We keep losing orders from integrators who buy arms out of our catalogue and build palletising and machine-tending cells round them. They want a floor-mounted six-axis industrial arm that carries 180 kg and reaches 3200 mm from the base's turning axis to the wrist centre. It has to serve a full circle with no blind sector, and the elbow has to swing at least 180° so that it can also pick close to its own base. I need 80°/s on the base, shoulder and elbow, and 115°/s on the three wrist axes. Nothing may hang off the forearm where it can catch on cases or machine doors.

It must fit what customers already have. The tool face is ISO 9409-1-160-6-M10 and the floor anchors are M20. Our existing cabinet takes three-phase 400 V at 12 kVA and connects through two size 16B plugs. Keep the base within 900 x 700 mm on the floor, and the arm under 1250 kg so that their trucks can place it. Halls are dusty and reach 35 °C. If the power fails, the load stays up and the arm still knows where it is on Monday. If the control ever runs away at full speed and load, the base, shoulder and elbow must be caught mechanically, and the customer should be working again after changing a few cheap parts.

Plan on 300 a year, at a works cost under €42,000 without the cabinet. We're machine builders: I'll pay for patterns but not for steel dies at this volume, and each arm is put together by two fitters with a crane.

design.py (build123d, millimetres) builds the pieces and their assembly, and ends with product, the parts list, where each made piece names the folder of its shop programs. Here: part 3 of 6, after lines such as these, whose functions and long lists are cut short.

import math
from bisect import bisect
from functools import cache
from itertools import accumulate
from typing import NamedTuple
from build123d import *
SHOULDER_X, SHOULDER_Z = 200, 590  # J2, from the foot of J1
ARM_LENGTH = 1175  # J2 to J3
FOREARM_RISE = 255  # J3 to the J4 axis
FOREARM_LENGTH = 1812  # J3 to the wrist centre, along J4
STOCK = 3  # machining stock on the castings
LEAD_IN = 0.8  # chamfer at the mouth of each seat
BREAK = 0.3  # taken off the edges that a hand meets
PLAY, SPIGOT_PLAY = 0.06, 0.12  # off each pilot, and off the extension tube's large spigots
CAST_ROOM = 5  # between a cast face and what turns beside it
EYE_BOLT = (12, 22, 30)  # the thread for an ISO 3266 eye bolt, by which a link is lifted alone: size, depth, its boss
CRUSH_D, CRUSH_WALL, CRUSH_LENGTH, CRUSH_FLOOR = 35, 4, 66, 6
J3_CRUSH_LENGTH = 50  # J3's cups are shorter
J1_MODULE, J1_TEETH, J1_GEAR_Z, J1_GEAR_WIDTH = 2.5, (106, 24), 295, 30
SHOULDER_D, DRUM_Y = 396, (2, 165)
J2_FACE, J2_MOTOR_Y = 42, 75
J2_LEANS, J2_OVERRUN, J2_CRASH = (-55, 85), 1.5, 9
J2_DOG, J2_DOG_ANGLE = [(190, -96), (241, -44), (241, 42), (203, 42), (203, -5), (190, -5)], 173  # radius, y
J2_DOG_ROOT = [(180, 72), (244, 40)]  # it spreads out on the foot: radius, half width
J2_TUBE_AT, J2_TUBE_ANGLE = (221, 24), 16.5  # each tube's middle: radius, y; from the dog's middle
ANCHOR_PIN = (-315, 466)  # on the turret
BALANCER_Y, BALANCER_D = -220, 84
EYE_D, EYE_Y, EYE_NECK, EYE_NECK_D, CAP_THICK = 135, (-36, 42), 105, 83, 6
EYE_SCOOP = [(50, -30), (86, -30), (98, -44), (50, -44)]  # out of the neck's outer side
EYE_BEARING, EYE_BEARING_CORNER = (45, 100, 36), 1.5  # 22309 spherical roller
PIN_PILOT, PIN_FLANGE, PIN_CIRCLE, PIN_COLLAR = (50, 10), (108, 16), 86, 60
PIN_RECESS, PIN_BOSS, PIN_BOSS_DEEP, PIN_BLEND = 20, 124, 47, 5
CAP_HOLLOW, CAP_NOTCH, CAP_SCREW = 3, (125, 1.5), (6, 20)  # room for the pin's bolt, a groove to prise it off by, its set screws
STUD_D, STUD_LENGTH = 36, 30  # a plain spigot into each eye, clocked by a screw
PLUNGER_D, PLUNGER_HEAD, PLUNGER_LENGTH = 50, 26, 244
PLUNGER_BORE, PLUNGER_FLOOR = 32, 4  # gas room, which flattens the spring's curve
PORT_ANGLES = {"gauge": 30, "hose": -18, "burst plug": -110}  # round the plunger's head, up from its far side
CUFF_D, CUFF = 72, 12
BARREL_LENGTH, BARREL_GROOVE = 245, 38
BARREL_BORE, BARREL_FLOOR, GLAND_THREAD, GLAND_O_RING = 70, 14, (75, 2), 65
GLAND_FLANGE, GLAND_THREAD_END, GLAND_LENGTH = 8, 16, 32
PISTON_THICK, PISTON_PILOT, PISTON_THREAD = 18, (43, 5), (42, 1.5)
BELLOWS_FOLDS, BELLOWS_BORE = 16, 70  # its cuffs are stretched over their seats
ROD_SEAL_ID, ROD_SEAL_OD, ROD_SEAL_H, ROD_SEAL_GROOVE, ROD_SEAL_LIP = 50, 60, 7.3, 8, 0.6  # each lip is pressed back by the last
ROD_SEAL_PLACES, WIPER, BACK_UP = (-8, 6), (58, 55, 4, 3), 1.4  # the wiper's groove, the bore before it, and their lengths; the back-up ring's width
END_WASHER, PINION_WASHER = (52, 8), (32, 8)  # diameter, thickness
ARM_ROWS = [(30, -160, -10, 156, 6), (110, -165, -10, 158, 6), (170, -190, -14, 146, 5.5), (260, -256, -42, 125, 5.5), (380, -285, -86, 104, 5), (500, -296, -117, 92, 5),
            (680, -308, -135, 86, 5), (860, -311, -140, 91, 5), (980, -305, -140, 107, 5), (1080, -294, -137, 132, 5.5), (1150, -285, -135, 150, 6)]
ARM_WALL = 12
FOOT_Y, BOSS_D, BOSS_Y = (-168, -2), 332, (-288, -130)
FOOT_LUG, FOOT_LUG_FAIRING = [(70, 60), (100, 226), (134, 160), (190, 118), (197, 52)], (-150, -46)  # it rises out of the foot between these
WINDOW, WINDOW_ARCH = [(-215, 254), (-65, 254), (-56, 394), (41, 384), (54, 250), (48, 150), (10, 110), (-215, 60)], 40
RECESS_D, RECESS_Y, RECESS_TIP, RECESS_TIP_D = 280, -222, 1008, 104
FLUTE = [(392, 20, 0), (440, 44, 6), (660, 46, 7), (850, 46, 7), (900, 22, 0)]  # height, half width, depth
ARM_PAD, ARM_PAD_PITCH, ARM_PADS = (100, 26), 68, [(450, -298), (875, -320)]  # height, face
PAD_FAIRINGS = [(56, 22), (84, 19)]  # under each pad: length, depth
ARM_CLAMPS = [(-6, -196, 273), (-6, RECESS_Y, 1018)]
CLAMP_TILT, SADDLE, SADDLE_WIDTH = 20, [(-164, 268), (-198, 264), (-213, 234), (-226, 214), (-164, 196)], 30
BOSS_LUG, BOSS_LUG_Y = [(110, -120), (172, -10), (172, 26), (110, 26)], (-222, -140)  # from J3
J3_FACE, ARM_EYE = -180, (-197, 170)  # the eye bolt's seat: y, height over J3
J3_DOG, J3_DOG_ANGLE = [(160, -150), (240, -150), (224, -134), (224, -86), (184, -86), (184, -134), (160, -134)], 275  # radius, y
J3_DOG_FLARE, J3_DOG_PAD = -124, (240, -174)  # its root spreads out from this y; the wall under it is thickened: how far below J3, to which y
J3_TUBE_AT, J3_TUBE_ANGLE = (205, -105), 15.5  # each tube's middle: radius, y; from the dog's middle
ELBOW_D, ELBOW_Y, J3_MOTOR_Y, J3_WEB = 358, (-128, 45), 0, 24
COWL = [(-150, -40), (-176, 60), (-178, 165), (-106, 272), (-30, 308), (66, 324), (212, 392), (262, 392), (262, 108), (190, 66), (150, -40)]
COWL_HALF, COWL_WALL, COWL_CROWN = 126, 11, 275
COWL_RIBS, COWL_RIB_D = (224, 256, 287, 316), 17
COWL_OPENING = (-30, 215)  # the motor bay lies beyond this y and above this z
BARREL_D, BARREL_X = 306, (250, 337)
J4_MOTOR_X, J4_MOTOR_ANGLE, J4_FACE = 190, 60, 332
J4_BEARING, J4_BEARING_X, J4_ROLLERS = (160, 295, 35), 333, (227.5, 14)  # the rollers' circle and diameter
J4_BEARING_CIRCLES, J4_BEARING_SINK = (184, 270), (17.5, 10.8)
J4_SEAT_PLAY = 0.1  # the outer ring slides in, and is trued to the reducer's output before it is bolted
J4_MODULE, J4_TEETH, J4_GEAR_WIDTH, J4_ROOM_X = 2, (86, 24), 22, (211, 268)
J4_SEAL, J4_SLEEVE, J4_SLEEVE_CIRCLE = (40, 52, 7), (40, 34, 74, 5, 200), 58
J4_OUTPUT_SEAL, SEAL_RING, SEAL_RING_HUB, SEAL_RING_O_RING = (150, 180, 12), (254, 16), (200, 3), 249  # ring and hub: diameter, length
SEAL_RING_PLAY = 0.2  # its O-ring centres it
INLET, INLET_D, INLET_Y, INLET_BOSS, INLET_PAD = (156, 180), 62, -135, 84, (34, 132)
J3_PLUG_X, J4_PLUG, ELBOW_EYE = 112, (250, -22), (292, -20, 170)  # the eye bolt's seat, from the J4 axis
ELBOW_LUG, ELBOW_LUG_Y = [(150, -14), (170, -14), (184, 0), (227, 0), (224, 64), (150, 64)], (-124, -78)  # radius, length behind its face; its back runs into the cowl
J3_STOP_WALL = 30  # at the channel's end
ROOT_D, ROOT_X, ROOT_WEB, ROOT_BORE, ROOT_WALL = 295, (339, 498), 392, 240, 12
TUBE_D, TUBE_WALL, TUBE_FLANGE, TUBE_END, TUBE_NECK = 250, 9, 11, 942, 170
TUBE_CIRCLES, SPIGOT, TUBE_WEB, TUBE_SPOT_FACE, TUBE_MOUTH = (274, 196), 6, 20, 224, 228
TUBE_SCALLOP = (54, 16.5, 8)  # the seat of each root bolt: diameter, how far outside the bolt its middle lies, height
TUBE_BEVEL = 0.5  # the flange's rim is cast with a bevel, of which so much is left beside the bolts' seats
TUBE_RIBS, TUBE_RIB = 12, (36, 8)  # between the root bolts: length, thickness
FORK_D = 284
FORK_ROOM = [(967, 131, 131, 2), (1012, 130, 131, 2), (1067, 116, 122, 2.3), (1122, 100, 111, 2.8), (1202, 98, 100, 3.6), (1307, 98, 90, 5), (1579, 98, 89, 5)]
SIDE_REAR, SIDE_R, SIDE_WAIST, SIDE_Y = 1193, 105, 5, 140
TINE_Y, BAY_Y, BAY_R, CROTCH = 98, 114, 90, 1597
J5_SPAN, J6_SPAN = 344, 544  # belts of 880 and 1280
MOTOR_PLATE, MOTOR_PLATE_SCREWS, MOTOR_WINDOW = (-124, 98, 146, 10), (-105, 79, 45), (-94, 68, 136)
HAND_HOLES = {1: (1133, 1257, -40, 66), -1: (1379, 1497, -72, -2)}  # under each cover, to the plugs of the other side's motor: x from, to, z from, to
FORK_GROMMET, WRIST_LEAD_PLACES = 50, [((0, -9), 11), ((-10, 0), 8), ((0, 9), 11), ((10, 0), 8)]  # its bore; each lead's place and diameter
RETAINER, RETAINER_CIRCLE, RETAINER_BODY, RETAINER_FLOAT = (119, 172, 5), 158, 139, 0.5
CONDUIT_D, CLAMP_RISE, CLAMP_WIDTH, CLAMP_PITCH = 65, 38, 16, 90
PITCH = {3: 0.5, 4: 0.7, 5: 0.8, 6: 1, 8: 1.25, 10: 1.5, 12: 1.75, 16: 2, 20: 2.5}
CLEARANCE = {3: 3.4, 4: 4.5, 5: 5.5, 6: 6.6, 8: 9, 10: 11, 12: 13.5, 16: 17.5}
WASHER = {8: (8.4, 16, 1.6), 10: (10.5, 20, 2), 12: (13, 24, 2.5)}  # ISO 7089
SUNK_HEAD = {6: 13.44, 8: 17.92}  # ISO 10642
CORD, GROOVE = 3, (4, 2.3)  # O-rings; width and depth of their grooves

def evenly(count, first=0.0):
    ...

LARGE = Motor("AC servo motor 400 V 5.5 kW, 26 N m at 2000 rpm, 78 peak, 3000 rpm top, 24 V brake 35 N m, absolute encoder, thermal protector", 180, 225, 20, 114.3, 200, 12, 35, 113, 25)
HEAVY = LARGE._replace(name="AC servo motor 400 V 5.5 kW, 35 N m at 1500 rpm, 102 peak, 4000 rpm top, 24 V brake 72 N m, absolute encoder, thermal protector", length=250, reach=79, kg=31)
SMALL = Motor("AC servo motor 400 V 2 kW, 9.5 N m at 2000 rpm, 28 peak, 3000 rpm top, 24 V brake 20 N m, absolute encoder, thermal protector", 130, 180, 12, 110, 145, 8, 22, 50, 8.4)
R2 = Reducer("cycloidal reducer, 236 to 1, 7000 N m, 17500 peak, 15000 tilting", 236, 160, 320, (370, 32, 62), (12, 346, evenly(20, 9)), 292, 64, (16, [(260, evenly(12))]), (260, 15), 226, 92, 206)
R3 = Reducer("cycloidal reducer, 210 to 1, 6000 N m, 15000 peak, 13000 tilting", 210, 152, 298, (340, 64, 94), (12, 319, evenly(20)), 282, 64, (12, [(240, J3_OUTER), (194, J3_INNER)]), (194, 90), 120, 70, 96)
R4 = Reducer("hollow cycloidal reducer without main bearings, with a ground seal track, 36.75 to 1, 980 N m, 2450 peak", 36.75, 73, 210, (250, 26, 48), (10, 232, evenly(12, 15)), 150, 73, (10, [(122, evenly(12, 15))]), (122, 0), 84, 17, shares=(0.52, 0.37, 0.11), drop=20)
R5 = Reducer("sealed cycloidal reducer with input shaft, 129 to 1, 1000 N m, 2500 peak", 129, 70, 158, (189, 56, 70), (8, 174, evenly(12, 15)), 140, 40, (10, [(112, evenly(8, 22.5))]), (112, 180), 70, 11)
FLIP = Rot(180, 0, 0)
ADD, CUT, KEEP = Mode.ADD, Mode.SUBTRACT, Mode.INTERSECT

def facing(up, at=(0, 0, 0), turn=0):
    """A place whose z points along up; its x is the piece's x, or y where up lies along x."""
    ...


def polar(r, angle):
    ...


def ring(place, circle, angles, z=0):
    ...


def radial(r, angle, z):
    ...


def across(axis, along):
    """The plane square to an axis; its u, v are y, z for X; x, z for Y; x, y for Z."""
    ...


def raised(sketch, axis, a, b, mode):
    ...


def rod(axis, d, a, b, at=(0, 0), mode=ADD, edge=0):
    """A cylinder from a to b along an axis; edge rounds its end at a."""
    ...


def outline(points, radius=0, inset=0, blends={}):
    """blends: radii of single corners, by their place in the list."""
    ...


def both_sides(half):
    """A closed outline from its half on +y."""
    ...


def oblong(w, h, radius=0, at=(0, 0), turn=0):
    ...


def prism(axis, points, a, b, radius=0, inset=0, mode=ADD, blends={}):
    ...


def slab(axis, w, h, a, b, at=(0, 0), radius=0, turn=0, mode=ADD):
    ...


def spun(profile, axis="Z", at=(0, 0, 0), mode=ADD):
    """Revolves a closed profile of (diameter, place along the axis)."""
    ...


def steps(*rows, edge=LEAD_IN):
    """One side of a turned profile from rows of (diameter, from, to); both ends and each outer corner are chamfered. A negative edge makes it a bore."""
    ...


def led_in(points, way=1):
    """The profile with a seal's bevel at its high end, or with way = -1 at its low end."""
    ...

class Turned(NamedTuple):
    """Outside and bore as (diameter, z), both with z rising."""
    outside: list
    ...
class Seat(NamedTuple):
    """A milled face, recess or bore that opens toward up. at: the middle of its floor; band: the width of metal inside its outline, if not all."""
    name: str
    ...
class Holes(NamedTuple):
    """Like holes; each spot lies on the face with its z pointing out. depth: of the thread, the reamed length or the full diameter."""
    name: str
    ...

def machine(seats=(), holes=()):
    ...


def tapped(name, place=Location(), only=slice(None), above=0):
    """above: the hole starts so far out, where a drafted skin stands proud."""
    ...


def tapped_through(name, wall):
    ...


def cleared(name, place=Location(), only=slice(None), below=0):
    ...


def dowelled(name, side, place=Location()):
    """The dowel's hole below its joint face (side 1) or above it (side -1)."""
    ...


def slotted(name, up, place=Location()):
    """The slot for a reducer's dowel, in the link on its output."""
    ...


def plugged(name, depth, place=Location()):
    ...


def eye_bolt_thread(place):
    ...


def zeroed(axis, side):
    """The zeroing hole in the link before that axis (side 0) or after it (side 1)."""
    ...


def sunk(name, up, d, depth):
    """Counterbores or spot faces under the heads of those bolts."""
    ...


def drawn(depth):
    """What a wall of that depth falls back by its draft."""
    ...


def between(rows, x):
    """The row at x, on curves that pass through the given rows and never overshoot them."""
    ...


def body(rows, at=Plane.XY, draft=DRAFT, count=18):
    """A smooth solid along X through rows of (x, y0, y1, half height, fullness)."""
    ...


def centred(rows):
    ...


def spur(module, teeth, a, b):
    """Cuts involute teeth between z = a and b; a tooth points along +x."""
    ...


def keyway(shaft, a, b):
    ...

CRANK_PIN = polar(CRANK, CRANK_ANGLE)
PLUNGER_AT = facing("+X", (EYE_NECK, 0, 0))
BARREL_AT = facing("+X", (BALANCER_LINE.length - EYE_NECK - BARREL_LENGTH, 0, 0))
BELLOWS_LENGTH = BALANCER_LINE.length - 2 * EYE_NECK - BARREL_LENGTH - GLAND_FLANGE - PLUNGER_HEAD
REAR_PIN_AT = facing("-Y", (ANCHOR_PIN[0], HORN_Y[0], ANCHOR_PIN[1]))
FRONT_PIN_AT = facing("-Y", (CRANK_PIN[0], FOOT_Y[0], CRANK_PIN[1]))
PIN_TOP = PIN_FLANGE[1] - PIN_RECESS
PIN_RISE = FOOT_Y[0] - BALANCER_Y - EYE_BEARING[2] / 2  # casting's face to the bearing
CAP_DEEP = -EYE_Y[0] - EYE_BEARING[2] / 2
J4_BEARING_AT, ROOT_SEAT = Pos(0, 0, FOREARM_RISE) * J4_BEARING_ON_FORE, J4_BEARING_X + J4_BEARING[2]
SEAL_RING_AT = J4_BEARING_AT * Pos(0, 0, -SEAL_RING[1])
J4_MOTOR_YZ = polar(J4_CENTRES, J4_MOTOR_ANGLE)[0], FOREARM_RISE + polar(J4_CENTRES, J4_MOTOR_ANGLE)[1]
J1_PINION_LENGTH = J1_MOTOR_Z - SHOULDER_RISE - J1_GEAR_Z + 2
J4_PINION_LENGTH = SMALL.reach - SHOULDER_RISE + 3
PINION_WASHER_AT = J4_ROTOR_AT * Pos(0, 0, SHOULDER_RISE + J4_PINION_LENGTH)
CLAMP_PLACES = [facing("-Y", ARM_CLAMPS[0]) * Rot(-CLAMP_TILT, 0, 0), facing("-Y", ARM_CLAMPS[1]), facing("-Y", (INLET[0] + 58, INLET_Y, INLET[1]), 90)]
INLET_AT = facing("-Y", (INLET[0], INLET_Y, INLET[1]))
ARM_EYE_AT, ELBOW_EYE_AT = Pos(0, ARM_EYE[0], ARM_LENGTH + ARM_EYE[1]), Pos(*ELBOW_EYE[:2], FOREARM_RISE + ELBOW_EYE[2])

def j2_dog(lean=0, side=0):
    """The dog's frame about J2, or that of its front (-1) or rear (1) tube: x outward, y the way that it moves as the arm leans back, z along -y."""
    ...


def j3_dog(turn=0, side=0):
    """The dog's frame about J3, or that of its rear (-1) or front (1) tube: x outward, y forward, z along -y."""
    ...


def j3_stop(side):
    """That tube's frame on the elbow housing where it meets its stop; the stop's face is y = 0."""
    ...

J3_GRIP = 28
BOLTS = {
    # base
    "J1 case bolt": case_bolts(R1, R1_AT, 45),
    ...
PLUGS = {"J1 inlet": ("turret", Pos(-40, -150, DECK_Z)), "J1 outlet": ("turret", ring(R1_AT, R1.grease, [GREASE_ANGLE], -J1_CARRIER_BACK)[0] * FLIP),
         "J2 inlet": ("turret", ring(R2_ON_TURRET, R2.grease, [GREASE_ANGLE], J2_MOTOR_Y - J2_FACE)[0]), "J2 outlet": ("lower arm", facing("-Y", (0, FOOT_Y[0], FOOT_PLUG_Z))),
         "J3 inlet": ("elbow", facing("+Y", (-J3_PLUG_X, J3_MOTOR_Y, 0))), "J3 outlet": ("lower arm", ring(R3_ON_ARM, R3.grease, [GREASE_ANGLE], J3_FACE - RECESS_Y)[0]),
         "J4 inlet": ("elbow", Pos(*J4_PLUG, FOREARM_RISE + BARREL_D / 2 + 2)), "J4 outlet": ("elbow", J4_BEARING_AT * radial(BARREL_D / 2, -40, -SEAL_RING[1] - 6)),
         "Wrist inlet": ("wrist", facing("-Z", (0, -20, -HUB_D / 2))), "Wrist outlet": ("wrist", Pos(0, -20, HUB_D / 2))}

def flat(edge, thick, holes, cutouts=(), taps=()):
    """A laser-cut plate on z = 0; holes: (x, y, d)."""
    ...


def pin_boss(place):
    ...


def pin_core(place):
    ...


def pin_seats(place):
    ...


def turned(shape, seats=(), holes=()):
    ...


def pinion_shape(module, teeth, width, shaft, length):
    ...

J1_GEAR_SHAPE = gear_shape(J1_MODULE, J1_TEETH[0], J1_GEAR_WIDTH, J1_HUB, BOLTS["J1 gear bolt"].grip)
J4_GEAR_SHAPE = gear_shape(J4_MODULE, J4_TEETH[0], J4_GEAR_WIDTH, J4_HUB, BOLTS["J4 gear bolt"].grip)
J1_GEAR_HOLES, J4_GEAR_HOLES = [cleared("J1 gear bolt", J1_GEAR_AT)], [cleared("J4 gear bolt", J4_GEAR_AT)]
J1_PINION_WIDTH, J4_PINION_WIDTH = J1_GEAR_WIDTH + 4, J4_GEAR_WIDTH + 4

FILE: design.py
J1_PINION_SHAPE = pinion_shape(J1_MODULE, J1_TEETH[1], J1_PINION_WIDTH, LARGE.shaft, J1_PINION_LENGTH)
J4_PINION_SHAPE = pinion_shape(J4_MODULE, J4_TEETH[1], J4_PINION_WIDTH, SMALL.shaft, J4_PINION_LENGTH)


def wheel(shape, module, teeth, width, holes=(), shaft=0):
    end = shape.outside[-1][1]
    with BuildPart() as gear:
        spun(shape.profile())
        spur(module, teeth, end - width, end)
        machine(holes=holes)
        if shaft:
            keyway(shaft, 0, end)
    return gear.part


# After hardening, the flanks of these four gears are ground to grade 6 at a gear works
def make_j1_centre_gear():
    return wheel(J1_GEAR_SHAPE, J1_MODULE, J1_TEETH[0], J1_GEAR_WIDTH, J1_GEAR_HOLES)


def make_j4_centre_gear():
    return wheel(J4_GEAR_SHAPE, J4_MODULE, J4_TEETH[0], J4_GEAR_WIDTH, J4_GEAR_HOLES)


def make_j1_pinion():
    return wheel(J1_PINION_SHAPE, J1_MODULE, J1_TEETH[1], J1_PINION_WIDTH, shaft=LARGE.shaft)


def make_j4_pinion():
    return wheel(J4_PINION_SHAPE, J4_MODULE, J4_TEETH[1], J4_PINION_WIDTH, shaft=SMALL.shaft)


def make_end_washer():
    return flat(oblong(END_WASHER[0], END_WASHER[0], END_WASHER[0] / 2), END_WASHER[1], [(0, 0, CLEARANCE[12])])


PINION_WASHER_HOLES = [cleared("J4 pinion bolt", PINION_WASHER_AT)._replace(sink=SUNK_HEAD[8])]


def make_j4_pinion_washer():
    """Bridges the pinion's bore; its screw lies flush, clear of the cored floor before it."""
    d, thick = PINION_WASHER
    return flat(oblong(d, d, d / 2), thick, [], taps=PINION_WASHER_HOLES)


# ---------------------------------------------------------------- Balancer
def eye_room():
    with BuildPart() as room:
        rod("Y", EYE_BEARING[1] - 2 * STOCK, EYE_Y[0] - STOCK, EYE_BEARING[2] / 2 - STOCK)
        rod("Y", PIN_COLLAR + 8, 0, EYE_Y[1])
        rod("X", STUD_D - 10, 0, EYE_NECK + STOCK)
    return room.part


@cache
def eye_casting():
    low, high = EYE_Y[0] - STOCK, EYE_Y[1]
    with BuildPart() as eye:
        spun([(0, low), (EYE_D, low), (EYE_D + 2 * drawn(high), 0), (EYE_D, high), (0, high)], "Y")
        fillet(eye.edges().filter_by(GeomType.CIRCLE).sort_by(Axis.Y)[-1], 3)
        with BuildPart():
            rod("X", EYE_NECK_D, EYE_SCOOP[0][0], EYE_NECK + STOCK)
            prism("Z", EYE_SCOOP, -EYE_D, EYE_D, blends={1: 12}, mode=CUT)
        add(eye_room(), mode=CUT)
    return eye.part


EYE_SEATS = [
    Seat("cap face", "-Y", (0, EYE_Y[0], 0), EYE_D + 4, 7, band=26),
    Seat("bearing bore", "-Y", (0, EYE_BEARING[2] / 2, 0), EYE_BEARING[1], EYE_BEARING[2] / 2 - EYE_Y[0], band=STOCK + 1, fit="bore"),
    Seat("bearing shoulder", "-Y", (0, EYE_BEARING[2] / 2, 0), EYE_BEARING[1] - 2, STOCK, band=18),
    Seat("inner ring relief", "-Y", (0, EYE_BEARING[2] / 2 + 2, 0), EYE_BEARING[1] - 14, 2, band=12),
    Seat("neck face", "+X", (EYE_NECK, 0, 0), BALANCER_D + 6, STOCK),
    Seat("spigot bore", "+X", (EYE_NECK - STUD_LENGTH - 1, 0, 0), STUD_D, STUD_LENGTH + 1, band=6, fit="bore"),
]
EYE_HOLES = [cleared("Eye screw", only=slice(1)), tapped("Cap set screw", only=slice(2), above=1)]


def make_balancer_eye():
    with BuildPart() as eye:
        add(eye_casting())
        machine(EYE_SEATS, EYE_HOLES)
    return eye.part


CAP_SHAPE = Turned(steps((EYE_D, -CAP_THICK, -CAP_NOTCH[1]), (CAP_NOTCH[0], -CAP_NOTCH[1], 0), (EYE_BEARING[1] - PLAY, 0, CAP_DEEP), edge=0.5),
                   [(0, -CAP_HOLLOW), (EYE_BEARING[1] - 12, -CAP_HOLLOW), (EYE_BEARING[1] - 12, CAP_DEEP)])
CAP_GROOVE = (EYE_D - 2 * CAP_SCREW[1], (CAP_DEEP - CAP_SCREW[0] - 1) / 2, (CAP_DEEP + CAP_SCREW[0] + 1) / 2)  # diameter, from, to
PIN_END = PIN_RISE + EYE_BEARING[2] - 0.5
PIN_SHAPE = Turned(steps((PIN_PILOT[0] - PLAY, -PIN_RECESS - PIN_PILOT[1], -PIN_RECESS), (PIN_FLANGE[0], -PIN_RECESS, PIN_TOP), (PIN_COLLAR, PIN_TOP, PIN_RISE), (EYE_BEARING[0], PIN_RISE, PIN_END)))
# Over J2's whole range the front pin's bending swings by 200 MPa at the seat's radius and 225 at the collar's, notches counted, of the 320 that it endures
PIN_RADII = {(EYE_BEARING[0], PIN_RISE): EYE_BEARING_CORNER, (PIN_COLLAR, PIN_TOP): PIN_BLEND}
PIN_HOLES = [tapped("Rear pin bolt", REAR_PIN_AT), cleared("Rear pin screw", REAR_PIN_AT)]
PLUNGER_END, PISTON_NUT = PLUNGER_LENGTH + PISTON_THICK, PLUNGER_LENGTH + PISTON_PILOT[1]
PLUNGER_SHAPE = Turned([*led_in(steps((STUD_D - PLAY, -STUD_LENGTH, 0), (BALANCER_D, 0, PLUNGER_HEAD), (CUFF_D, PLUNGER_HEAD, PLUNGER_HEAD + CUFF), (PLUNGER_D - PLAY, PLUNGER_HEAD + CUFF, PLUNGER_LENGTH))),
                        (PISTON_PILOT[0] - PLAY / 2, PLUNGER_LENGTH), *steps((PISTON_PILOT[0] - PLAY / 2, PLUNGER_LENGTH, PISTON_NUT), (PISTON_THREAD[0], PISTON_NUT, PLUNGER_END))[2:]],
                       [(0, PLUNGER_FLOOR), (PLUNGER_BORE, PLUNGER_FLOOR), (PLUNGER_BORE, PLUNGER_END)])
PLUNGER_GROOVE = (PISTON_THREAD[0] - 2.4, PISTON_NUT, PISTON_NUT + 3)
GAS_PORTS = {name: radial(BALANCER_D / 2, angle, PLUNGER_HEAD / 2) for name, angle in PORT_ANGLES.items()}
PLUNGER_HOLES = [tapped("Eye screw", PLUNGER_AT, slice(1)), Holes("gas port", list(GAS_PORTS.values()), 10, (BALANCER_D - PLUNGER_BORE) / 2 + 4, "tap", 1)]
# The piston is a ring nut on a pilot; a pin spanner takes it by its gas passages
PISTON_SHAPE = Turned(steps((BARREL_BORE - 2 * PLAY, 0, PISTON_THICK)), steps((PISTON_PILOT[0], 0, PISTON_PILOT[1] + 1), (PISTON_THREAD[0], PISTON_PILOT[1] + 1, PISTON_THICK), edge=-0.5))
PISTON_HOLES = [Holes("gas passage", ring(Pos(0, 0, PISTON_THICK), BARREL_BORE - 12, evenly(4)), 5, PISTON_THICK + 1)]
RELIEF, GLAND_MOUTH = 5, -GLAND_FLANGE - CUFF
GLAND_SHAPE = Turned(steps((CUFF_D, GLAND_MOUTH, -GLAND_FLANGE), (BALANCER_D, -GLAND_FLANGE, 0), (GLAND_THREAD[0], 0, GLAND_THREAD_END), (BARREL_BORE - PLAY, GLAND_THREAD_END, GLAND_LENGTH)),
                     steps((WIPER[1], GLAND_MOUTH, GLAND_MOUTH + WIPER[3] + 1), (PLUNGER_D, GLAND_MOUTH + WIPER[3] + 1, GLAND_LENGTH), edge=-0.5))
RING_GROOVE = (BARREL_BORE - 2 * GROOVE[1] - 0.2, GLAND_LENGTH - 3.4 - GROOVE[0] - BACK_UP, GLAND_LENGTH - 3.4)
GLAND_GROOVES = [(GLAND_THREAD[0] - 3.2, 0, RELIEF), RING_GROOVE]
SEAL_GROOVES = [(WIPER[0], GLAND_MOUTH + WIPER[3], GLAND_MOUTH + WIPER[3] + WIPER[2]), *((ROD_SEAL_OD, z, z + ROD_SEAL_GROOVE) for z in ROD_SEAL_PLACES)]
GLAND_HOLES = [Holes("pin spanner", [radial(BALANCER_D / 2, angle, -GLAND_FLANGE / 2) for angle in (-60, 0, 60)], 5, 5)]
# The bore runs on 33 beyond the piston's place at J2's stop; it is narrower under the outside groove
BARREL_STEP = BARREL_LENGTH - BARREL_GROOVE - 12
BARREL_SHAPE = Turned(steps((BALANCER_D, 0, BARREL_LENGTH), (STUD_D - PLAY, BARREL_LENGTH, BARREL_LENGTH + STUD_LENGTH)),
                      [*steps((GLAND_THREAD[0], 0, GLAND_THREAD_END + RELIEF), (BARREL_BORE, GLAND_THREAD_END + RELIEF, BARREL_STEP), (BARREL_BORE - 6, BARREL_STEP, BARREL_LENGTH - BARREL_FLOOR), edge=-LEAD_IN)[:-2],
                       (BARREL_BORE - 6, BARREL_LENGTH - BARREL_FLOOR), (0, BARREL_LENGTH - BARREL_FLOOR)])
BARREL_RING = (BALANCER_D - 4, BARREL_LENGTH - BARREL_GROOVE, BARREL_LENGTH - BARREL_GROOVE + 3)
BARREL_HOLES = [tapped("Eye screw", BARREL_AT, slice(1, 2))]


def grooved(shape, grooves, holes=(), inside=(), broken=0):
    """broken: the diameter at which the grooves' edges are broken."""
    with BuildPart() as piece:
        spun(shape.profile())
        for d, a, b in inside:
            rod("Z", d, a, b, mode=CUT)
        for d, a, b in grooves:
            spun([(d, a), (d + 12, a), (d + 12, b), (d, b)], mode=CUT)
            if broken:
                spun([(broken - 2 * BREAK, a), (broken + 2 * BREAK, a - 2 * BREAK), (broken + 2 * BREAK, b + 2 * BREAK), (broken - 2 * BREAK, b)], mode=CUT)
        machine(holes=holes)
    return piece.part


def make_eye_cap():
    return grooved(CAP_SHAPE, [CAP_GROOVE])


def make_balancer_pin():
    with BuildPart() as pin:
        spun(PIN_SHAPE.profile())
        for (d, z), r in PIN_RADII.items():
            fillet(pin.edges().filter_by(GeomType.CIRCLE).sort_by_distance((d / 2, 0, z))[0], r)
        machine(holes=PIN_HOLES)
    return pin.part


def make_plunger():
    return grooved(PLUNGER_SHAPE, [PLUNGER_GROOVE], PLUNGER_HOLES)


def make_piston():
    return turned(PISTON_SHAPE, holes=PISTON_HOLES)


def make_gland():
    return grooved(GLAND_SHAPE, GLAND_GROOVES, GLAND_HOLES, SEAL_GROOVES)


def make_barrel():
    return grooved(BARREL_SHAPE, [BARREL_RING], BARREL_HOLES, broken=BALANCER_D)


def make_bellows():
    fold = (BELLOWS_LENGTH - 2 * CUFF - 2) / BELLOWS_FOLDS
    inner = [(CUFF_D, 0), *((BALANCER_D - 3 if k % 2 else CUFF_D, CUFF + 1 + k * fold / 2) for k in range(2 * BELLOWS_FOLDS + 1)), (CUFF_D, BELLOWS_LENGTH)]
    cuffs = [(BELLOWS_BORE, 0), (BELLOWS_BORE, CUFF + 1)], [(BELLOWS_BORE, BELLOWS_LENGTH - CUFF - 1), (BELLOWS_BORE, BELLOWS_LENGTH)]
    with BuildPart() as bellows:
        spun(cuffs[0] + inner[2:-2] + cuffs[1] + [(d + 3, z) for d, z in inner[::-1]])
        rod("Y", 3, 0, BALANCER_D, at=(0, CUFF + 1 + fold / 2), mode=CUT)  # breather
    return bellows.part


# ---------------------------------------------------------------- Lower arm
ALONG_ARM = Plane((0, 0, 0), (0, 0, 1), (-1, 0, 0))


@cache
def arm_room():
    rows = [(z, y0 + ARM_WALL + 6, y1 - ARM_WALL, half - ARM_WALL, n) for z, y0, y1, half, n in ARM_ROWS[1:-1]]
    with BuildPart() as room:
        add(body(rows, ALONG_ARM))
        rod("Y", SHOULDER_D + 2, -300, 10, mode=CUT)
        with BuildPart(mode=CUT):
            rod("Y", BOSS_D - 2, -320, -100, at=(0, ARM_LENGTH))
            slab("Y", 200, 40, -320, RECESS_Y - 2, at=(0, RECESS_TIP + 18), mode=CUT)  # no feather edge where the conduit comes out
        slab("Y", 400, 330, -320, FOOT_Y[0] + ARM_WALL, at=(0, 165), mode=CUT)  # a floor under the conduit's window
        slab("Y", 130, 80, RECESS_Y - 2, RECESS_Y + 16, at=(0, RECESS_TIP + 22), mode=CUT)  # a shelf for the upper clamp
        slab("X", 100, 2 * J3_DOG_PAD[0], -BOSS_D / 2, BOSS_D / 2, at=(J3_DOG_PAD[1] + 50, ARM_LENGTH), radius=ARM_WALL, mode=CUT)  # a pad under J3's dog
    return room.part


def foot_lug():
    with BuildPart() as lug:
        prism("Y", FOOT_LUG, FOOT_LUG_FAIRING[0], FOOT_Y[1] - 3, radius=5, blends={2: 130})
        spun([(0, FOOT_LUG_FAIRING[0]), (SHOULDER_D - 4, FOOT_LUG_FAIRING[0]), (SHOULDER_D + 56, FOOT_LUG_FAIRING[1]), (SHOULDER_D + 120, 0), (0, 0)], "Y", mode=KEEP)
    return lug.part


def foot_dog():
    """Its head reaches over the drum and seats a crush tube on each face; its root spreads out on the foot."""
    face = [(Rot(0, 0, J2_TUBE_ANGLE) * Pos(r, -CRUSH_LENGTH / 2)).position for r, _ in J2_DOG_ROOT]
    with BuildPart() as dog:
        prism("Z", both_sides([(p.X, p.Y) for p in face]), -J2_DOG[2][1], -J2_DOG[-1][1])
        prism("Z", both_sides(J2_DOG_ROOT), -J2_DOG[-1][1], -J2_DOG[0][1])
        revolve(Plane.XZ * outline([(r, -y) for r, y in J2_DOG], blends={1: 20}), Axis.Z, mode=KEEP)
    return dog.part.moved(j2_dog())


def boss_dog():
    """Its head stands under the elbow's drum and seats a crush tube on each face; its root spreads out on the arm."""
    def plan(y):
        back = J3_CRUSH_LENGTH / 2 - max(J3_DOG_FLARE - y, 0)
        face = [(Rot(0, 0, J3_TUBE_ANGLE) * Pos(r, -back)).position for r in (J3_DOG[0][0] - 10, J3_DOG[1][0] + 10)]
        return across("Z", -y) * outline(both_sides([(p.X, p.Y) for p in face])).face()

    with BuildPart() as dog:
        loft([plan(y) for y in (J3_DOG[3][1], J3_DOG_FLARE, J3_DOG[0][1])], ruled=True)
        revolve(Plane.XZ * outline([(r, -y) for r, y in J3_DOG], blends={2: 10, 5: 4}), Axis.Z, mode=KEEP)
    return dog.part.moved(Pos(0, 0, ARM_LENGTH) * j3_dog())


def balancer_way():
    """The room that the balancer takes at the end of a crash backward."""
    anchor = (Rot(0, J2_OVERRUN + J2_CRASH - J2_LEANS[0], 0) * Pos(ANCHOR_PIN[0] - SHOULDER_X, BALANCER_Y, ANCHOR_PIN[1] - SHOULDER_Z)).position
    line = Vector(CRANK_PIN[0], BALANCER_Y, CRANK_PIN[1]) - anchor
    return Solid.make_cylinder(BALANCER_D / 2 + 2, line.length - EYE_NECK, Plane(anchor, z_dir=line))


def clamp_seat():
    """The lower clamp's pad, and the saddle below it."""
    with BuildPart() as seat:
        extrude(CLAMP_PLACES[0] * oblong(CLAMP_PITCH + 24, 24, 6), amount=-50)
        prism("X", SADDLE, ARM_CLAMPS[0][0] - SADDLE_WIDTH / 2, ARM_CLAMPS[0][0] + SADDLE_WIDTH / 2, blends={2: 60, 3: 5})
        slab("Y", 400, 400, FOOT_Y[0] + 4, 0, at=(0, ARM_CLAMPS[0][2]), mode=CUT)
    return seat.part


@cache
def arm_casting():
    flute = [(z, between(ARM_ROWS, z)[1] - 30, between(ARM_ROWS, z)[1] + deep - (0 if deep else 2), half + 14, 2.4) for z, half, deep in FLUTE]
    with BuildSketch() as pear:
        with Locations((0, ARM_LENGTH)):
            Circle(RECESS_D / 2)
        with Locations((0, RECESS_TIP)):
            Circle(RECESS_TIP_D / 2)
        lean = math.degrees(math.asin((RECESS_D - RECESS_TIP_D) / 2 / (ARM_LENGTH - RECESS_TIP)))
        (x0, z0), (x1, z1) = polar(RECESS_TIP_D / 2, -lean), polar(RECESS_D / 2, -lean)
        Polygon((-x0, RECESS_TIP + z0), (x0, RECESS_TIP + z0), (x1, ARM_LENGTH + z1), (-x1, ARM_LENGTH + z1), align=None)
    with BuildPart() as arm:
        add(body(ARM_ROWS, ALONG_ARM, count=26))
        add(body(flute, ALONG_ARM, draft=0, count=10), mode=CUT)
        prism("Y", WINDOW, -330, FOOT_Y[0], radius=14, mode=CUT, blends={2: WINDOW_ARCH, 3: WINDOW_ARCH})
        rod("Y", SHOULDER_D, FOOT_Y[0], FOOT_Y[1] + STOCK, edge=8)
        add(foot_lug())
        add(foot_dog())
        rod("Y", BOSS_D, BOSS_Y[0], BOSS_Y[1] + STOCK, at=(0, ARM_LENGTH), edge=8)
        prism("Y", [(x, ARM_LENGTH + z) for x, z in BOSS_LUG], *BOSS_LUG_Y, radius=5, blends={1: 60})
        add(boss_dog())
        rod("Z", EYE_BOLT[2], ARM_EYE_AT.position.Z, ARM_EYE_AT.position.Z - 12, at=(0, ARM_EYE[0]), edge=2)
        for (z, face), (long, deep) in zip(ARM_PADS, PAD_FAIRINGS):
            rows = [(z - long, deep, 14, 2), (z - long / 2, deep / 2, 36, 2.6), (z, 2, ARM_PAD[0] / 2 - 2, 5)]
            add(body([(at, face + sunk_by, face + deep + 16, half, n) for at, sunk_by, half, n in rows], ALONG_ARM, draft=0, count=6))
            loft([across("Y", face + deep) * oblong(ARM_PAD[0] + flare, ARM_PAD[1] + 2 * flare, 8 + flare / 2, (0, z)).face() for deep, flare in ((0, 0), (7, 2), (14, 8), (24, 22))])
        add(arm_room(), mode=CUT)
        raised(pear.sketch, "Y", -330, RECESS_Y, CUT)
        add(clamp_seat())
        add(balancer_way(), mode=CUT)
        # the foot holds the J2 reducer, the boss the output of J3
        seat = J2_FACE - R2.flange[2] + STOCK
        spun([(0, FOOT_Y[0] + 14), (SHOULDER_D - 50, FOOT_Y[0] + 14), (SHOULDER_D - 28, FOOT_Y[0] + 25), (SHOULDER_D - 28, seat - 70), (R2.body + 8, seat - 48), (R2.body + 8, seat - 31), (R2.body - 2 * STOCK, seat - 28), (R2.body - 2 * STOCK, seat),
              (R2.flange[0] - 4, seat), (R2.flange[0] - 4, 10), (0, 10)], "Y", mode=CUT)
        pin_boss(FRONT_PIN_AT)
        pin_core(FRONT_PIN_AT)
        spun([(0, J3_FACE + 5 + STOCK), (R3.body + 6, J3_FACE + 5 + STOCK), (R3.body + 10, BOSS_Y[1] + 10), (0, BOSS_Y[1] + 10)], "Y", (0, 0, ARM_LENGTH), CUT)
    return arm.part


ARM_SEATS = [
    Seat("foot rim", "+Y", (0, FOOT_Y[1], 0), SHOULDER_D + 6, STOCK, band=21),
    Seat("J2 flange recess", "+Y", (0, J2_FACE - R2.flange[2] + STOCK + 2, 0), R2.flange[0] + 2, FOOT_Y[1] - J2_FACE + R2.flange[2] - STOCK - 2, band=STOCK + 1),
    Seat("J2 flange seat", "+Y", (0, J2_FACE - R2.flange[2], 0), R2.flange[0] + 2, STOCK + 2, band=31),
    Seat("J2 pilot", "+Y", (0, J2_FACE - R2.flange[2] - 30, 0), R2.body, 30, band=STOCK + 1, fit="bore"),
    Seat("boss rim", "+Y", (0, BOSS_Y[1], ARM_LENGTH), BOSS_D + 6, STOCK, band=21),
    Seat("J3 output face", "+Y", (0, J3_FACE + 5, ARM_LENGTH), R3.body + 2, STOCK),
    Seat("J3 output pilot", "+Y", (0, J3_FACE, ARM_LENGTH), R3.carrier, 5, fit="bore"),
    slotted("J3 dowel", "+Y"),
    *pin_seats(FRONT_PIN_AT),
    *sunk("J3 output bolt", "-Y", 20, J3_FACE - J3_GRIP - RECESS_Y),
]
ARM_HOLES = [tapped("J2 case bolt"), cleared("J3 output bolt"), tapped("Arm clamp screw"), tapped("Front pin screw"), tapped("J2 stop screw"), tapped("J3 stop screw with thread lock"), eye_bolt_thread(ARM_EYE_AT),
             plugged("J2 outlet", 16), plugged("J3 outlet", J3_FACE - RECESS_Y + 2), zeroed("J2", 1), zeroed("J3", 0),
             Holes("accessory pad", [facing("-Y", (side * ARM_PAD_PITCH / 2, face, z)) for z, face in ARM_PADS for side in (-1, 1)], 8, 12, "tap", PITCH[8])]


def make_lower_arm():
    with BuildPart() as arm:
        add(arm_casting())
        machine(ARM_SEATS, ARM_HOLES)
    return arm.part


# ---------------------------------------------------------------- Elbow housing
J4_AXIS = (0, FOREARM_RISE)


def cowl(wall):
    """The ribbed neck between the J3 drum and the J4 barrel, or the room in it."""
    r = COWL_HALF - wall
    with BuildPart() as neck:
        with BuildSketch(across("X", -200)):
            with BuildLine():
                Polyline((-r, COWL_CROWN), (-r, -60), (ELBOW_Y[1] - 2 - wall, -60), (ELBOW_Y[1] - 2 - wall, COWL_CROWN + r), (0, COWL_CROWN + r))
                RadiusArc((-r, COWL_CROWN), (0, COWL_CROWN + r), r)
            make_face()
            if not wall:
                with Locations(*((1 - math.sqrt(r * r - max(z - COWL_CROWN, 0) ** 2), z) for z in COWL_RIBS)):
                    Circle(COWL_RIB_D / 2)
        extrude(amount=480)
        prism("Y", COWL, -150, 60, radius=36 - wall, inset=wall, mode=KEEP)
    return neck.part


def j3_dog_way(wall=0, end_wall=0):
    """The channel that the dog sweeps through the cowl's back, or with its walls; it ends at the rear stop."""
    with BuildPart() as way:
        rod("Y", 2 * (J3_DOG[3][0] + CAST_ROOM + wall), J3_DOG[3][1] + CAST_ROOM + wall, ELBOW_Y[0] - 20, edge=CAST_ROOM + wall)
        extrude(j3_stop(-1) * outline([(0, -end_wall), (300, -end_wall), (300, 300), (0, 300)]), amount=200, mode=KEEP)
    return way.part


@cache
def elbow_room():
    with BuildPart() as room:
        add(cowl(COWL_WALL))
        slab("Y", 420, 240, COWL_OPENING[0], 60, at=(J4_MOTOR_X + 2 - 210, COWL_OPENING[1] + 120), radius=12)
        rod("Y", ELBOW_D - 2, -150, 60, mode=CUT)
        add(j3_dog_way(COWL_WALL, J3_STOP_WALL), mode=CUT)
        rod("X", 2 * COWL_HALF - 2, J4_MOTOR_X + 3, 300, at=J4_AXIS, mode=CUT)
        slab("X", 300, 200, J4_MOTOR_X + 3, 300, at=(0, FOREARM_RISE + 100), mode=CUT)
    return room.part

@cache
def elbow_casting():
    seat3, seat4 = J3_FACE + R3.flange[2] - STOCK, J4_FACE - R4.flange[2] + STOCK
    with BuildPart() as elbow:
        add(cowl(0))
        add(j3_dog_way(), mode=CUT)
        rod("Y", ELBOW_D, ELBOW_Y[1], ELBOW_Y[0] - STOCK, edge=8)
        spun([(0, J4_MOTOR_X + 4), (2 * COWL_HALF - 6, J4_MOTOR_X + 4), (2 * COWL_HALF - 4, BARREL_X[0] - 20), (BARREL_D - 8, BARREL_X[0] - 2), (BARREL_D, BARREL_X[0] + 6), (BARREL_D, BARREL_X[1] + STOCK), (0, BARREL_X[1] + STOCK)], "X", (0, *J4_AXIS))
        add(elbow_room(), mode=CUT)
        extrude(j3_stop(1) * Pos(0, 0, -ELBOW_LUG_Y[1]) * outline(ELBOW_LUG, 4), amount=ELBOW_LUG_Y[1] - ELBOW_LUG_Y[0])
        slab("X", SMALL.square + 4, SMALL.square + 4, J4_MOTOR_X - STOCK, J4_ROOM_X[1], at=J4_MOTOR_YZ, radius=16)
        slab("Y", *INLET_PAD, INLET_Y - STOCK, 4 - COWL_HALF, at=(CLAMP_PLACES[2].position.X, INLET[1]), radius=10)
        rod("Y", INLET_BOSS, INLET_Y - STOCK, 4 - COWL_HALF, at=INLET)
        rod("Y", INLET_D - 2 * STOCK, -150, -100, at=INLET, mode=CUT)
        rod("Z", EYE_BOLT[2], ELBOW_EYE_AT.position.Z, FOREARM_RISE + BARREL_D / 2 - 12, at=ELBOW_EYE[:2], edge=2)
        rod("Z", 24, FOREARM_RISE + BARREL_D / 2 - 24, PLUGS["J4 inlet"][1].position.Z, at=J4_PLUG)
        # J3: reducer on one side of the web, motor on the other
        spun([(0, -140), (R3.flange[0] - 4, -140), (R3.flange[0] - 4, seat3), (R3.body - 2 * STOCK, seat3), (R3.body - 2 * STOCK, J3_MOTOR_Y - J3_WEB), (HEAVY.pilot - 2 * STOCK, J3_MOTOR_Y - J3_WEB), (HEAVY.pilot - 2 * STOCK, J3_MOTOR_Y + STOCK),
              (250, J3_MOTOR_Y + STOCK), (266, J3_MOTOR_Y - 6), (ELBOW_D - 40, J3_MOTOR_Y - 6), (ELBOW_D - 28, J3_MOTOR_Y + 2), (ELBOW_D - 26, 60), (0, 60)], "Y", mode=CUT)
        # J4: gear room and reducer seat
        spun([(0, J4_ROOM_X[0]), (R4.body - 16, J4_ROOM_X[0]), (R4.body - 2 * STOCK, J4_ROOM_X[0] + 5), (R4.body - 2 * STOCK, seat4), (R4.flange[0] - 4, seat4), (R4.flange[0] - 4, 350), (0, 350)], "X", (0, *J4_AXIS), CUT)
        rod("X", SMALL.pilot - 2 * STOCK, J4_ROOM_X[1] - 12, J4_MOTOR_X - 10, at=J4_MOTOR_YZ, mode=CUT, edge=8)
    return elbow.part


ELBOW_SEATS = [
    Seat("drum rim", "-Y", (0, ELBOW_Y[0], 0), ELBOW_D + 6, STOCK, band=20),
    Seat("J3 flange recess", "-Y", (0, J3_FACE + R3.flange[2] - STOCK - 2, 0), R3.flange[0] + 2, J3_FACE + R3.flange[2] - ELBOW_Y[0] - STOCK - 2, band=STOCK + 1),
    Seat("J3 flange seat", "-Y", (0, J3_FACE + R3.flange[2], 0), R3.flange[0] + 2, STOCK + 2, band=27),
    Seat("J3 pilot", "-Y", (0, J3_FACE + R3.length + 1, 0), R3.body, R3.length + 1 - R3.flange[2], band=STOCK + 1, fit="bore"),
    Seat("inlet face", "-Y", tuple(INLET_AT.position), INLET_BOSS + 4, STOCK),
    Seat("clamp pad", "-Y", tuple(CLAMP_PLACES[2].position), (INLET_PAD[0] + 4, INLET_PAD[1] + 4, 10), STOCK),
    Seat("inlet bore", "-Y", (INLET[0], COWL_WALL + 2 - COWL_HALF, INLET[1]), INLET_D, COWL_WALL + 2 - COWL_HALF - INLET_Y, band=STOCK + 1, fit="bore"),
    Seat("J3 motor face", "+Y", (0, J3_MOTOR_Y, 0), 260, STOCK, band=80),
    Seat("J3 motor pilot", "-Y", (0, J3_MOTOR_Y + 1, 0), HEAVY.pilot, J3_WEB + 1, band=STOCK + 1, fit="bore"),
    Seat("J3 motor pilot", "+Y", (0, J3_MOTOR_Y - 2, 0), HEAVY.pilot, 2, band=STOCK + 1, fit="mouth"),
    Seat("barrel rim", "+X", (BARREL_X[1], *J4_AXIS), BARREL_D + 6, STOCK, band=35),
    Seat("J4 bearing seat", "+X", tuple(J4_BEARING_AT.position), J4_BEARING[1] + J4_SEAT_PLAY, BARREL_X[1] - J4_BEARING_X, band=27, fit="bore"),
    Seat("J4 flange recess", "+X", (J4_FACE - R4.flange[2] + STOCK + 2, *J4_AXIS), R4.flange[0] + 2, J4_BEARING_X - J4_FACE + R4.flange[2] - STOCK - 2, band=STOCK + 1),
    Seat("seal ring bore", "+X", tuple(SEAL_RING_AT.position), *SEAL_RING, band=STOCK + 1, fit="bore"),
    Seat("J4 flange seat", "+X", (J4_FACE - R4.flange[2], *J4_AXIS), R4.flange[0] + 2, STOCK + 2, band=27),
    Seat("J4 pilot", "+X", (J4_FACE - R4.length - 1, *J4_AXIS), R4.body, R4.length + 1 - R4.flange[2], band=STOCK + 1, fit="bore"),
    Seat("sleeve seal bore", "+X", (J4_ROOM_X[0] - J4_SEAL[2] - 1, *J4_AXIS), J4_SEAL[1], J4_SEAL[2] + 1, fit="bore"),
    Seat("sleeve passage", "+X", (J4_MOTOR_X - STOCK - 1, *J4_AXIS), J4_SEAL[0] + 2, J4_ROOM_X[0] - J4_SEAL[2] - J4_MOTOR_X + STOCK),
    Seat("J4 motor face", "-X", (J4_MOTOR_X, *J4_MOTOR_YZ), (SMALL.square + 8, SMALL.square + 8, 16), STOCK),
    Seat("J4 motor pilot", "-X", (J4_MOTOR_X + 8, *J4_MOTOR_YZ), SMALL.pilot, 8, band=STOCK + 1, fit="bore"),
]
ELBOW_HOLES = [tapped("J3 case bolt"), tapped_through("J3 motor bolt", J3_WEB), tapped("J4 case bolt"), tapped("J4 barrel bolt"), tapped("J4 motor bolt"), tapped("Elbow clamp screw"),
               plugged("J3 inlet", J3_WEB + 2), plugged("J4 inlet", 16), Holes("grease way", [PLUGS["J4 inlet"][1]], 6, 60), plugged("J4 outlet", 30), zeroed("J3", 1), zeroed("J4", 0), eye_bolt_thread(ELBOW_EYE_AT)]


def make_elbow_housing():
    with BuildPart() as elbow:
        add(elbow_casting())
        machine(ELBOW_SEATS, ELBOW_HOLES)
    return elbow.part


# The ring lies between its step and the bearing's outer ring, and is relieved over the inner one
SEAL_BACK, SEAL_RING_END = J4_OUTPUT_SEAL[2] - SEAL_RING_HUB[1], SEAL_RING[1] - 0.1
SEAL_RING_SHAPE = Turned(steps((SEAL_RING_HUB[0], -SEAL_RING_HUB[1], 0), (SEAL_RING[0] - SEAL_RING_PLAY, 0, SEAL_RING_END)),
                         steps((J4_OUTPUT_SEAL[1], -SEAL_RING_HUB[1], SEAL_BACK), (J4_BEARING[0] + 8, SEAL_BACK, SEAL_RING[1] - 2), (J4_ROLLERS[0] + 4.5, SEAL_RING[1] - 2, SEAL_RING_END), edge=-LEAD_IN))
SEAL_RING_GROOVE = (SEAL_RING[0] - 2 * GROOVE[1] - 0.2, (SEAL_RING[1] - GROOVE[0]) / 2, (SEAL_RING[1] + GROOVE[0]) / 2)


def make_seal_ring():
    return grooved(SEAL_RING_SHAPE, [SEAL_RING_GROOVE])


# ---------------------------------------------------------------- Forearm
ROOT_HUB, ROOT_SKIRT = J4_FACE - 4, J4_BEARING[1] + 1  # the hub's end, round the reducer's output; the bore of the skirt that shrouds the bearing


@cache
def root_room():
    inside, b = ROOT_D - 2 * ROOT_WALL, ROOT_X[1]
    with BuildPart() as room:
        spun([(0, ROOT_WEB + STOCK), (inside - 20, ROOT_WEB + STOCK), (inside + 4, ROOT_WEB + 15), (inside, b - 56), (ROOT_BORE - 2 * STOCK, b - 33), (ROOT_BORE - 2 * STOCK, b + STOCK), (0, b + STOCK)], "X")
        rod("X", J4_SLEEVE[0] - 2 * STOCK, ROOT_HUB - STOCK, ROOT_WEB + STOCK)
    return room.part


@cache
def root_casting():
    (a, b), hub, skirt = ROOT_X, J4_BEARING[0] + 2 * STOCK, ROOT_SKIRT - 2 * STOCK
    with BuildPart() as root:
        spun([(0, ROOT_HUB - STOCK), (hub - 1, ROOT_HUB - STOCK), (hub + 1, ROOT_SEAT - STOCK), (skirt - 1, ROOT_SEAT - STOCK), (skirt + 1, a - STOCK),
              (BARREL_D + 2, a - STOCK), (BARREL_D, ROOT_SEAT + 10), (ROOT_D, b + STOCK), (0, b + STOCK)], "X")
        add(root_room(), mode=CUT)
    return root.part


ROOT_SEATS = [
    Seat("hub face", "-X", (ROOT_HUB, 0, 0), J4_BEARING[0] + 12, STOCK, band=72),
    Seat("J4 output pilot", "-X", (J4_FACE, 0, 0), R4.carrier, J4_FACE - ROOT_HUB, band=61, fit="bore"),
    slotted("J4 dowel", "-X"),
    Seat("sleeve bore", "-X", (ROOT_WEB + STOCK + 1, 0, 0), J4_SLEEVE[0], ROOT_WEB + STOCK + 1 - J4_FACE, band=STOCK + 1, fit="bore"),
    Seat("skirt rim", "-X", (ROOT_X[0], 0, 0), BARREL_D + 8, STOCK, band=20),
    Seat("skirt", "-X", (ROOT_SEAT - STOCK - 1, 0, 0), ROOT_SKIRT, ROOT_SEAT - STOCK - 1 - ROOT_X[0], band=STOCK + 1),
    Seat("relief for the outer ring", "-X", (ROOT_SEAT + 1, 0, 0), ROOT_SKIRT, STOCK + 2, band=(ROOT_SKIRT - J4_ROLLERS[0] + J4_ROLLERS[1]) / 2),
    Seat("inner ring face", "-X", (ROOT_SEAT, 0, 0), J4_ROLLERS[0], STOCK, band=24),
    Seat("bearing spigot", "-X", (ROOT_SEAT, 0, 0), J4_BEARING[0] - PLAY + 44, ROOT_SEAT - ROOT_HUB, band=22, fit="spigot"),
    Seat("front face", "+X", (ROOT_X[1], 0, 0), ROOT_D + 6, STOCK, band=40),
    Seat("tube pilot", "+X", (ROOT_X[1] - 2 * SPIGOT, 0, 0), ROOT_BORE, 2 * SPIGOT, band=STOCK + 1, fit="bore"),
    Seat("face for the bolts", "+X", (ROOT_WEB, 0, 0), J4_BEARING_CIRCLES[0] + WASHER[10][1] + 6, STOCK, band=91),
    Seat("sleeve bore", "+X", (ROOT_WEB - 2, 0, 0), J4_SLEEVE[0], 2, band=STOCK + 1, fit="mouth"),
]
ROOT_HOLES = [*(cleared(name, below=WASHER[10][2]) for name in ("J4 output bolt", "J4 bearing bolt")), tapped("J4 sleeve screw"), tapped("Tube root bolt"), dowelled("Root dowel", -1), zeroed("J4", 1)]


def make_forearm_root():
    with BuildPart() as root:
        add(root_casting())
        machine(ROOT_SEATS, ROOT_HOLES)
    return root.part


def tube_profile(s):
    a, b, bore = ROOT_X[1], TUBE_END, TUBE_D - 2 * TUBE_WALL
    spigot = lambda d, x, way: [(d - SPIGOT_PLAY + 2 * s, x + way * s), (d - SPIGOT_PLAY + 2 * s, x + way * (SPIGOT + s - LEAD_IN)), (d - SPIGOT_PLAY + 2 * s - 2 * LEAD_IN, x + way * (SPIGOT + s))]
    flare = [(TUBE_D, b - 42), (TUBE_D + 3, b - 29), (TUBE_D + 12, b - 18), (FORK_D - 10, b - 11), (FORK_D - 3, b - 6), (FORK_D - 1, b - 2), (FORK_D - 1, b + s)]
    return [(TUBE_MOUTH, a - SPIGOT - s), *spigot(ROOT_BORE, a, -1)[::-1], (ROOT_D, a - s), (ROOT_D, a + TUBE_FLANGE - TUBE_BEVEL), (ROOT_D - 2 * (STOCK + TUBE_BEVEL), a + TUBE_FLANGE + STOCK), (TUBE_D + 2, a + TUBE_FLANGE + STOCK), (TUBE_D, a + TUBE_FLANGE + 8), *flare,
            *spigot(TUBE_NECK, b, 1), (TUBE_NECK - 18, b + SPIGOT + s), (TUBE_NECK - 18, b - TUBE_WEB - s), *[(TUBE_SPOT_FACE, b - TUBE_WEB)] * (not s), (TUBE_SPOT_FACE, b - TUBE_WEB - STOCK), (bore, b - TUBE_WEB - 10), (bore, a + 30), (TUBE_MOUTH, a + 10)]


TUBE_SEATS = [Seat("root bolt seat", "+X", tuple(s.position), TUBE_SCALLOP[0], TUBE_SCALLOP[2])
              for s in ring(facing("+X", (ROOT_X[1] + TUBE_FLANGE, 0, 0)), TUBE_CIRCLES[0] + 2 * TUBE_SCALLOP[1], evenly(TUBE_RIBS, 180 / TUBE_RIBS))]
TUBE_HOLES = [cleared("Tube root bolt", below=WASHER[10][2]), Holes("Tube front bolt", [s * Pos(0, 0, -BOLTS["Tube front bolt"].grip) * FLIP for s in BOLTS["Tube front bolt"].spots], CLEARANCE[12], TUBE_WEB + 1),
              dowelled("Root dowel", 1)._replace(depth=TUBE_FLANGE + STOCK + 1), dowelled("Fork dowel", 1)]  # the root dowel's goes right through the flange


def tube_ribs():
    x, (long, thick) = ROOT_X[1] + TUBE_FLANGE, TUBE_RIB
    side = outline([(x - 2, TUBE_D / 2 - 3), (x - 2, ROOT_D / 2 - 1), (x + long, TUBE_D / 2 - 3)]).face()
    rib = Solid.extrude(side.moved(Pos(0, 0, -thick / 2)), (0, 0, thick))
    return [rib.moved(Rot(turn, 0, 0)) for turn in evenly(TUBE_RIBS)]


def tube_casting():
    with BuildPart() as tube:
        spun(tube_profile(STOCK), "X")
        add(tube_ribs())
    return tube.part


def make_extension_tube():
    with BuildPart() as tube:
        spun(tube_profile(0), "X")
        add(tube_ribs())
        machine(TUBE_SEATS, TUBE_HOLES)
    return tube.part


def side_outline(rear=0.0, front=0.0, high=0.0):
    """The fork's side, and the covers': two round ends and a slight waist."""
    r = SIDE_R - high
    a, b = SIDE_REAR - SIDE_R + rear + r, FOREARM_LENGTH + SIDE_R - front - r
    with BuildSketch(mode=Mode.PRIVATE) as side:
        with BuildLine():
            ThreePointArc((a, r), (a - r, 0), (a, -r))
            ThreePointArc((a, -r), ((a + b) / 2, SIDE_WAIST - r), (b, -r))
            ThreePointArc((b, -r), (b + r, 0), (b, r))
            ThreePointArc((b, r), ((a + b) / 2, r - SIDE_WAIST), (a, r))
        make_face()
    return side.sketch


SIDE_MIDDLE, SIDE_SPAN = (SIDE_REAR + FOREARM_LENGTH) / 2, FOREARM_LENGTH - SIDE_REAR


@cache
def fork_room():
    with BuildPart() as room:
        add(body(centred(FORK_ROOM)))
        rod("X", TUBE_NECK - 2 * STOCK, TUBE_END - 10, TUBE_END + SPIGOT + 4)
        rod("X", FORK_GROMMET - 2 * STOCK, TUBE_END, FORK_ROOM[0][0] + 5)
    return room.part


def belt_bay(side):
    """With a window for its motor, one for a hand, and the way to the wrist."""
    span, bore = (J5_SPAN, R5.body) if side > 0 else (J6_SPAN, RETAINER_BODY + 2 * RETAINER_FLOAT)
    (x0, x1, z0, z1), inner, outer = HAND_HOLES[side], side * 60, side * SIDE_Y
    with BuildPart() as bay:
        slab("Y", SIDE_SPAN + 2 * (BAY_R - STOCK), 2 * (BAY_R - STOCK), side * (BAY_Y + STOCK), side * (SIDE_Y + 20), at=(SIDE_MIDDLE, 0), radius=BAY_R)
        slab("Y", x1 - x0, z1 - z0, inner, outer, at=((x0 + x1) / 2, (z0 + z1) / 2), radius=24)
        slab("Y", MOTOR_WINDOW[1] - MOTOR_WINDOW[0], MOTOR_WINDOW[2], inner, outer, at=(FOREARM_LENGTH - span + sum(MOTOR_WINDOW[:2]) / 2, 0), radius=8)
        rod("Y", bore - 2 * STOCK, side * (TINE_Y - 5), outer, at=(FOREARM_LENGTH, 0))
    return bay.part
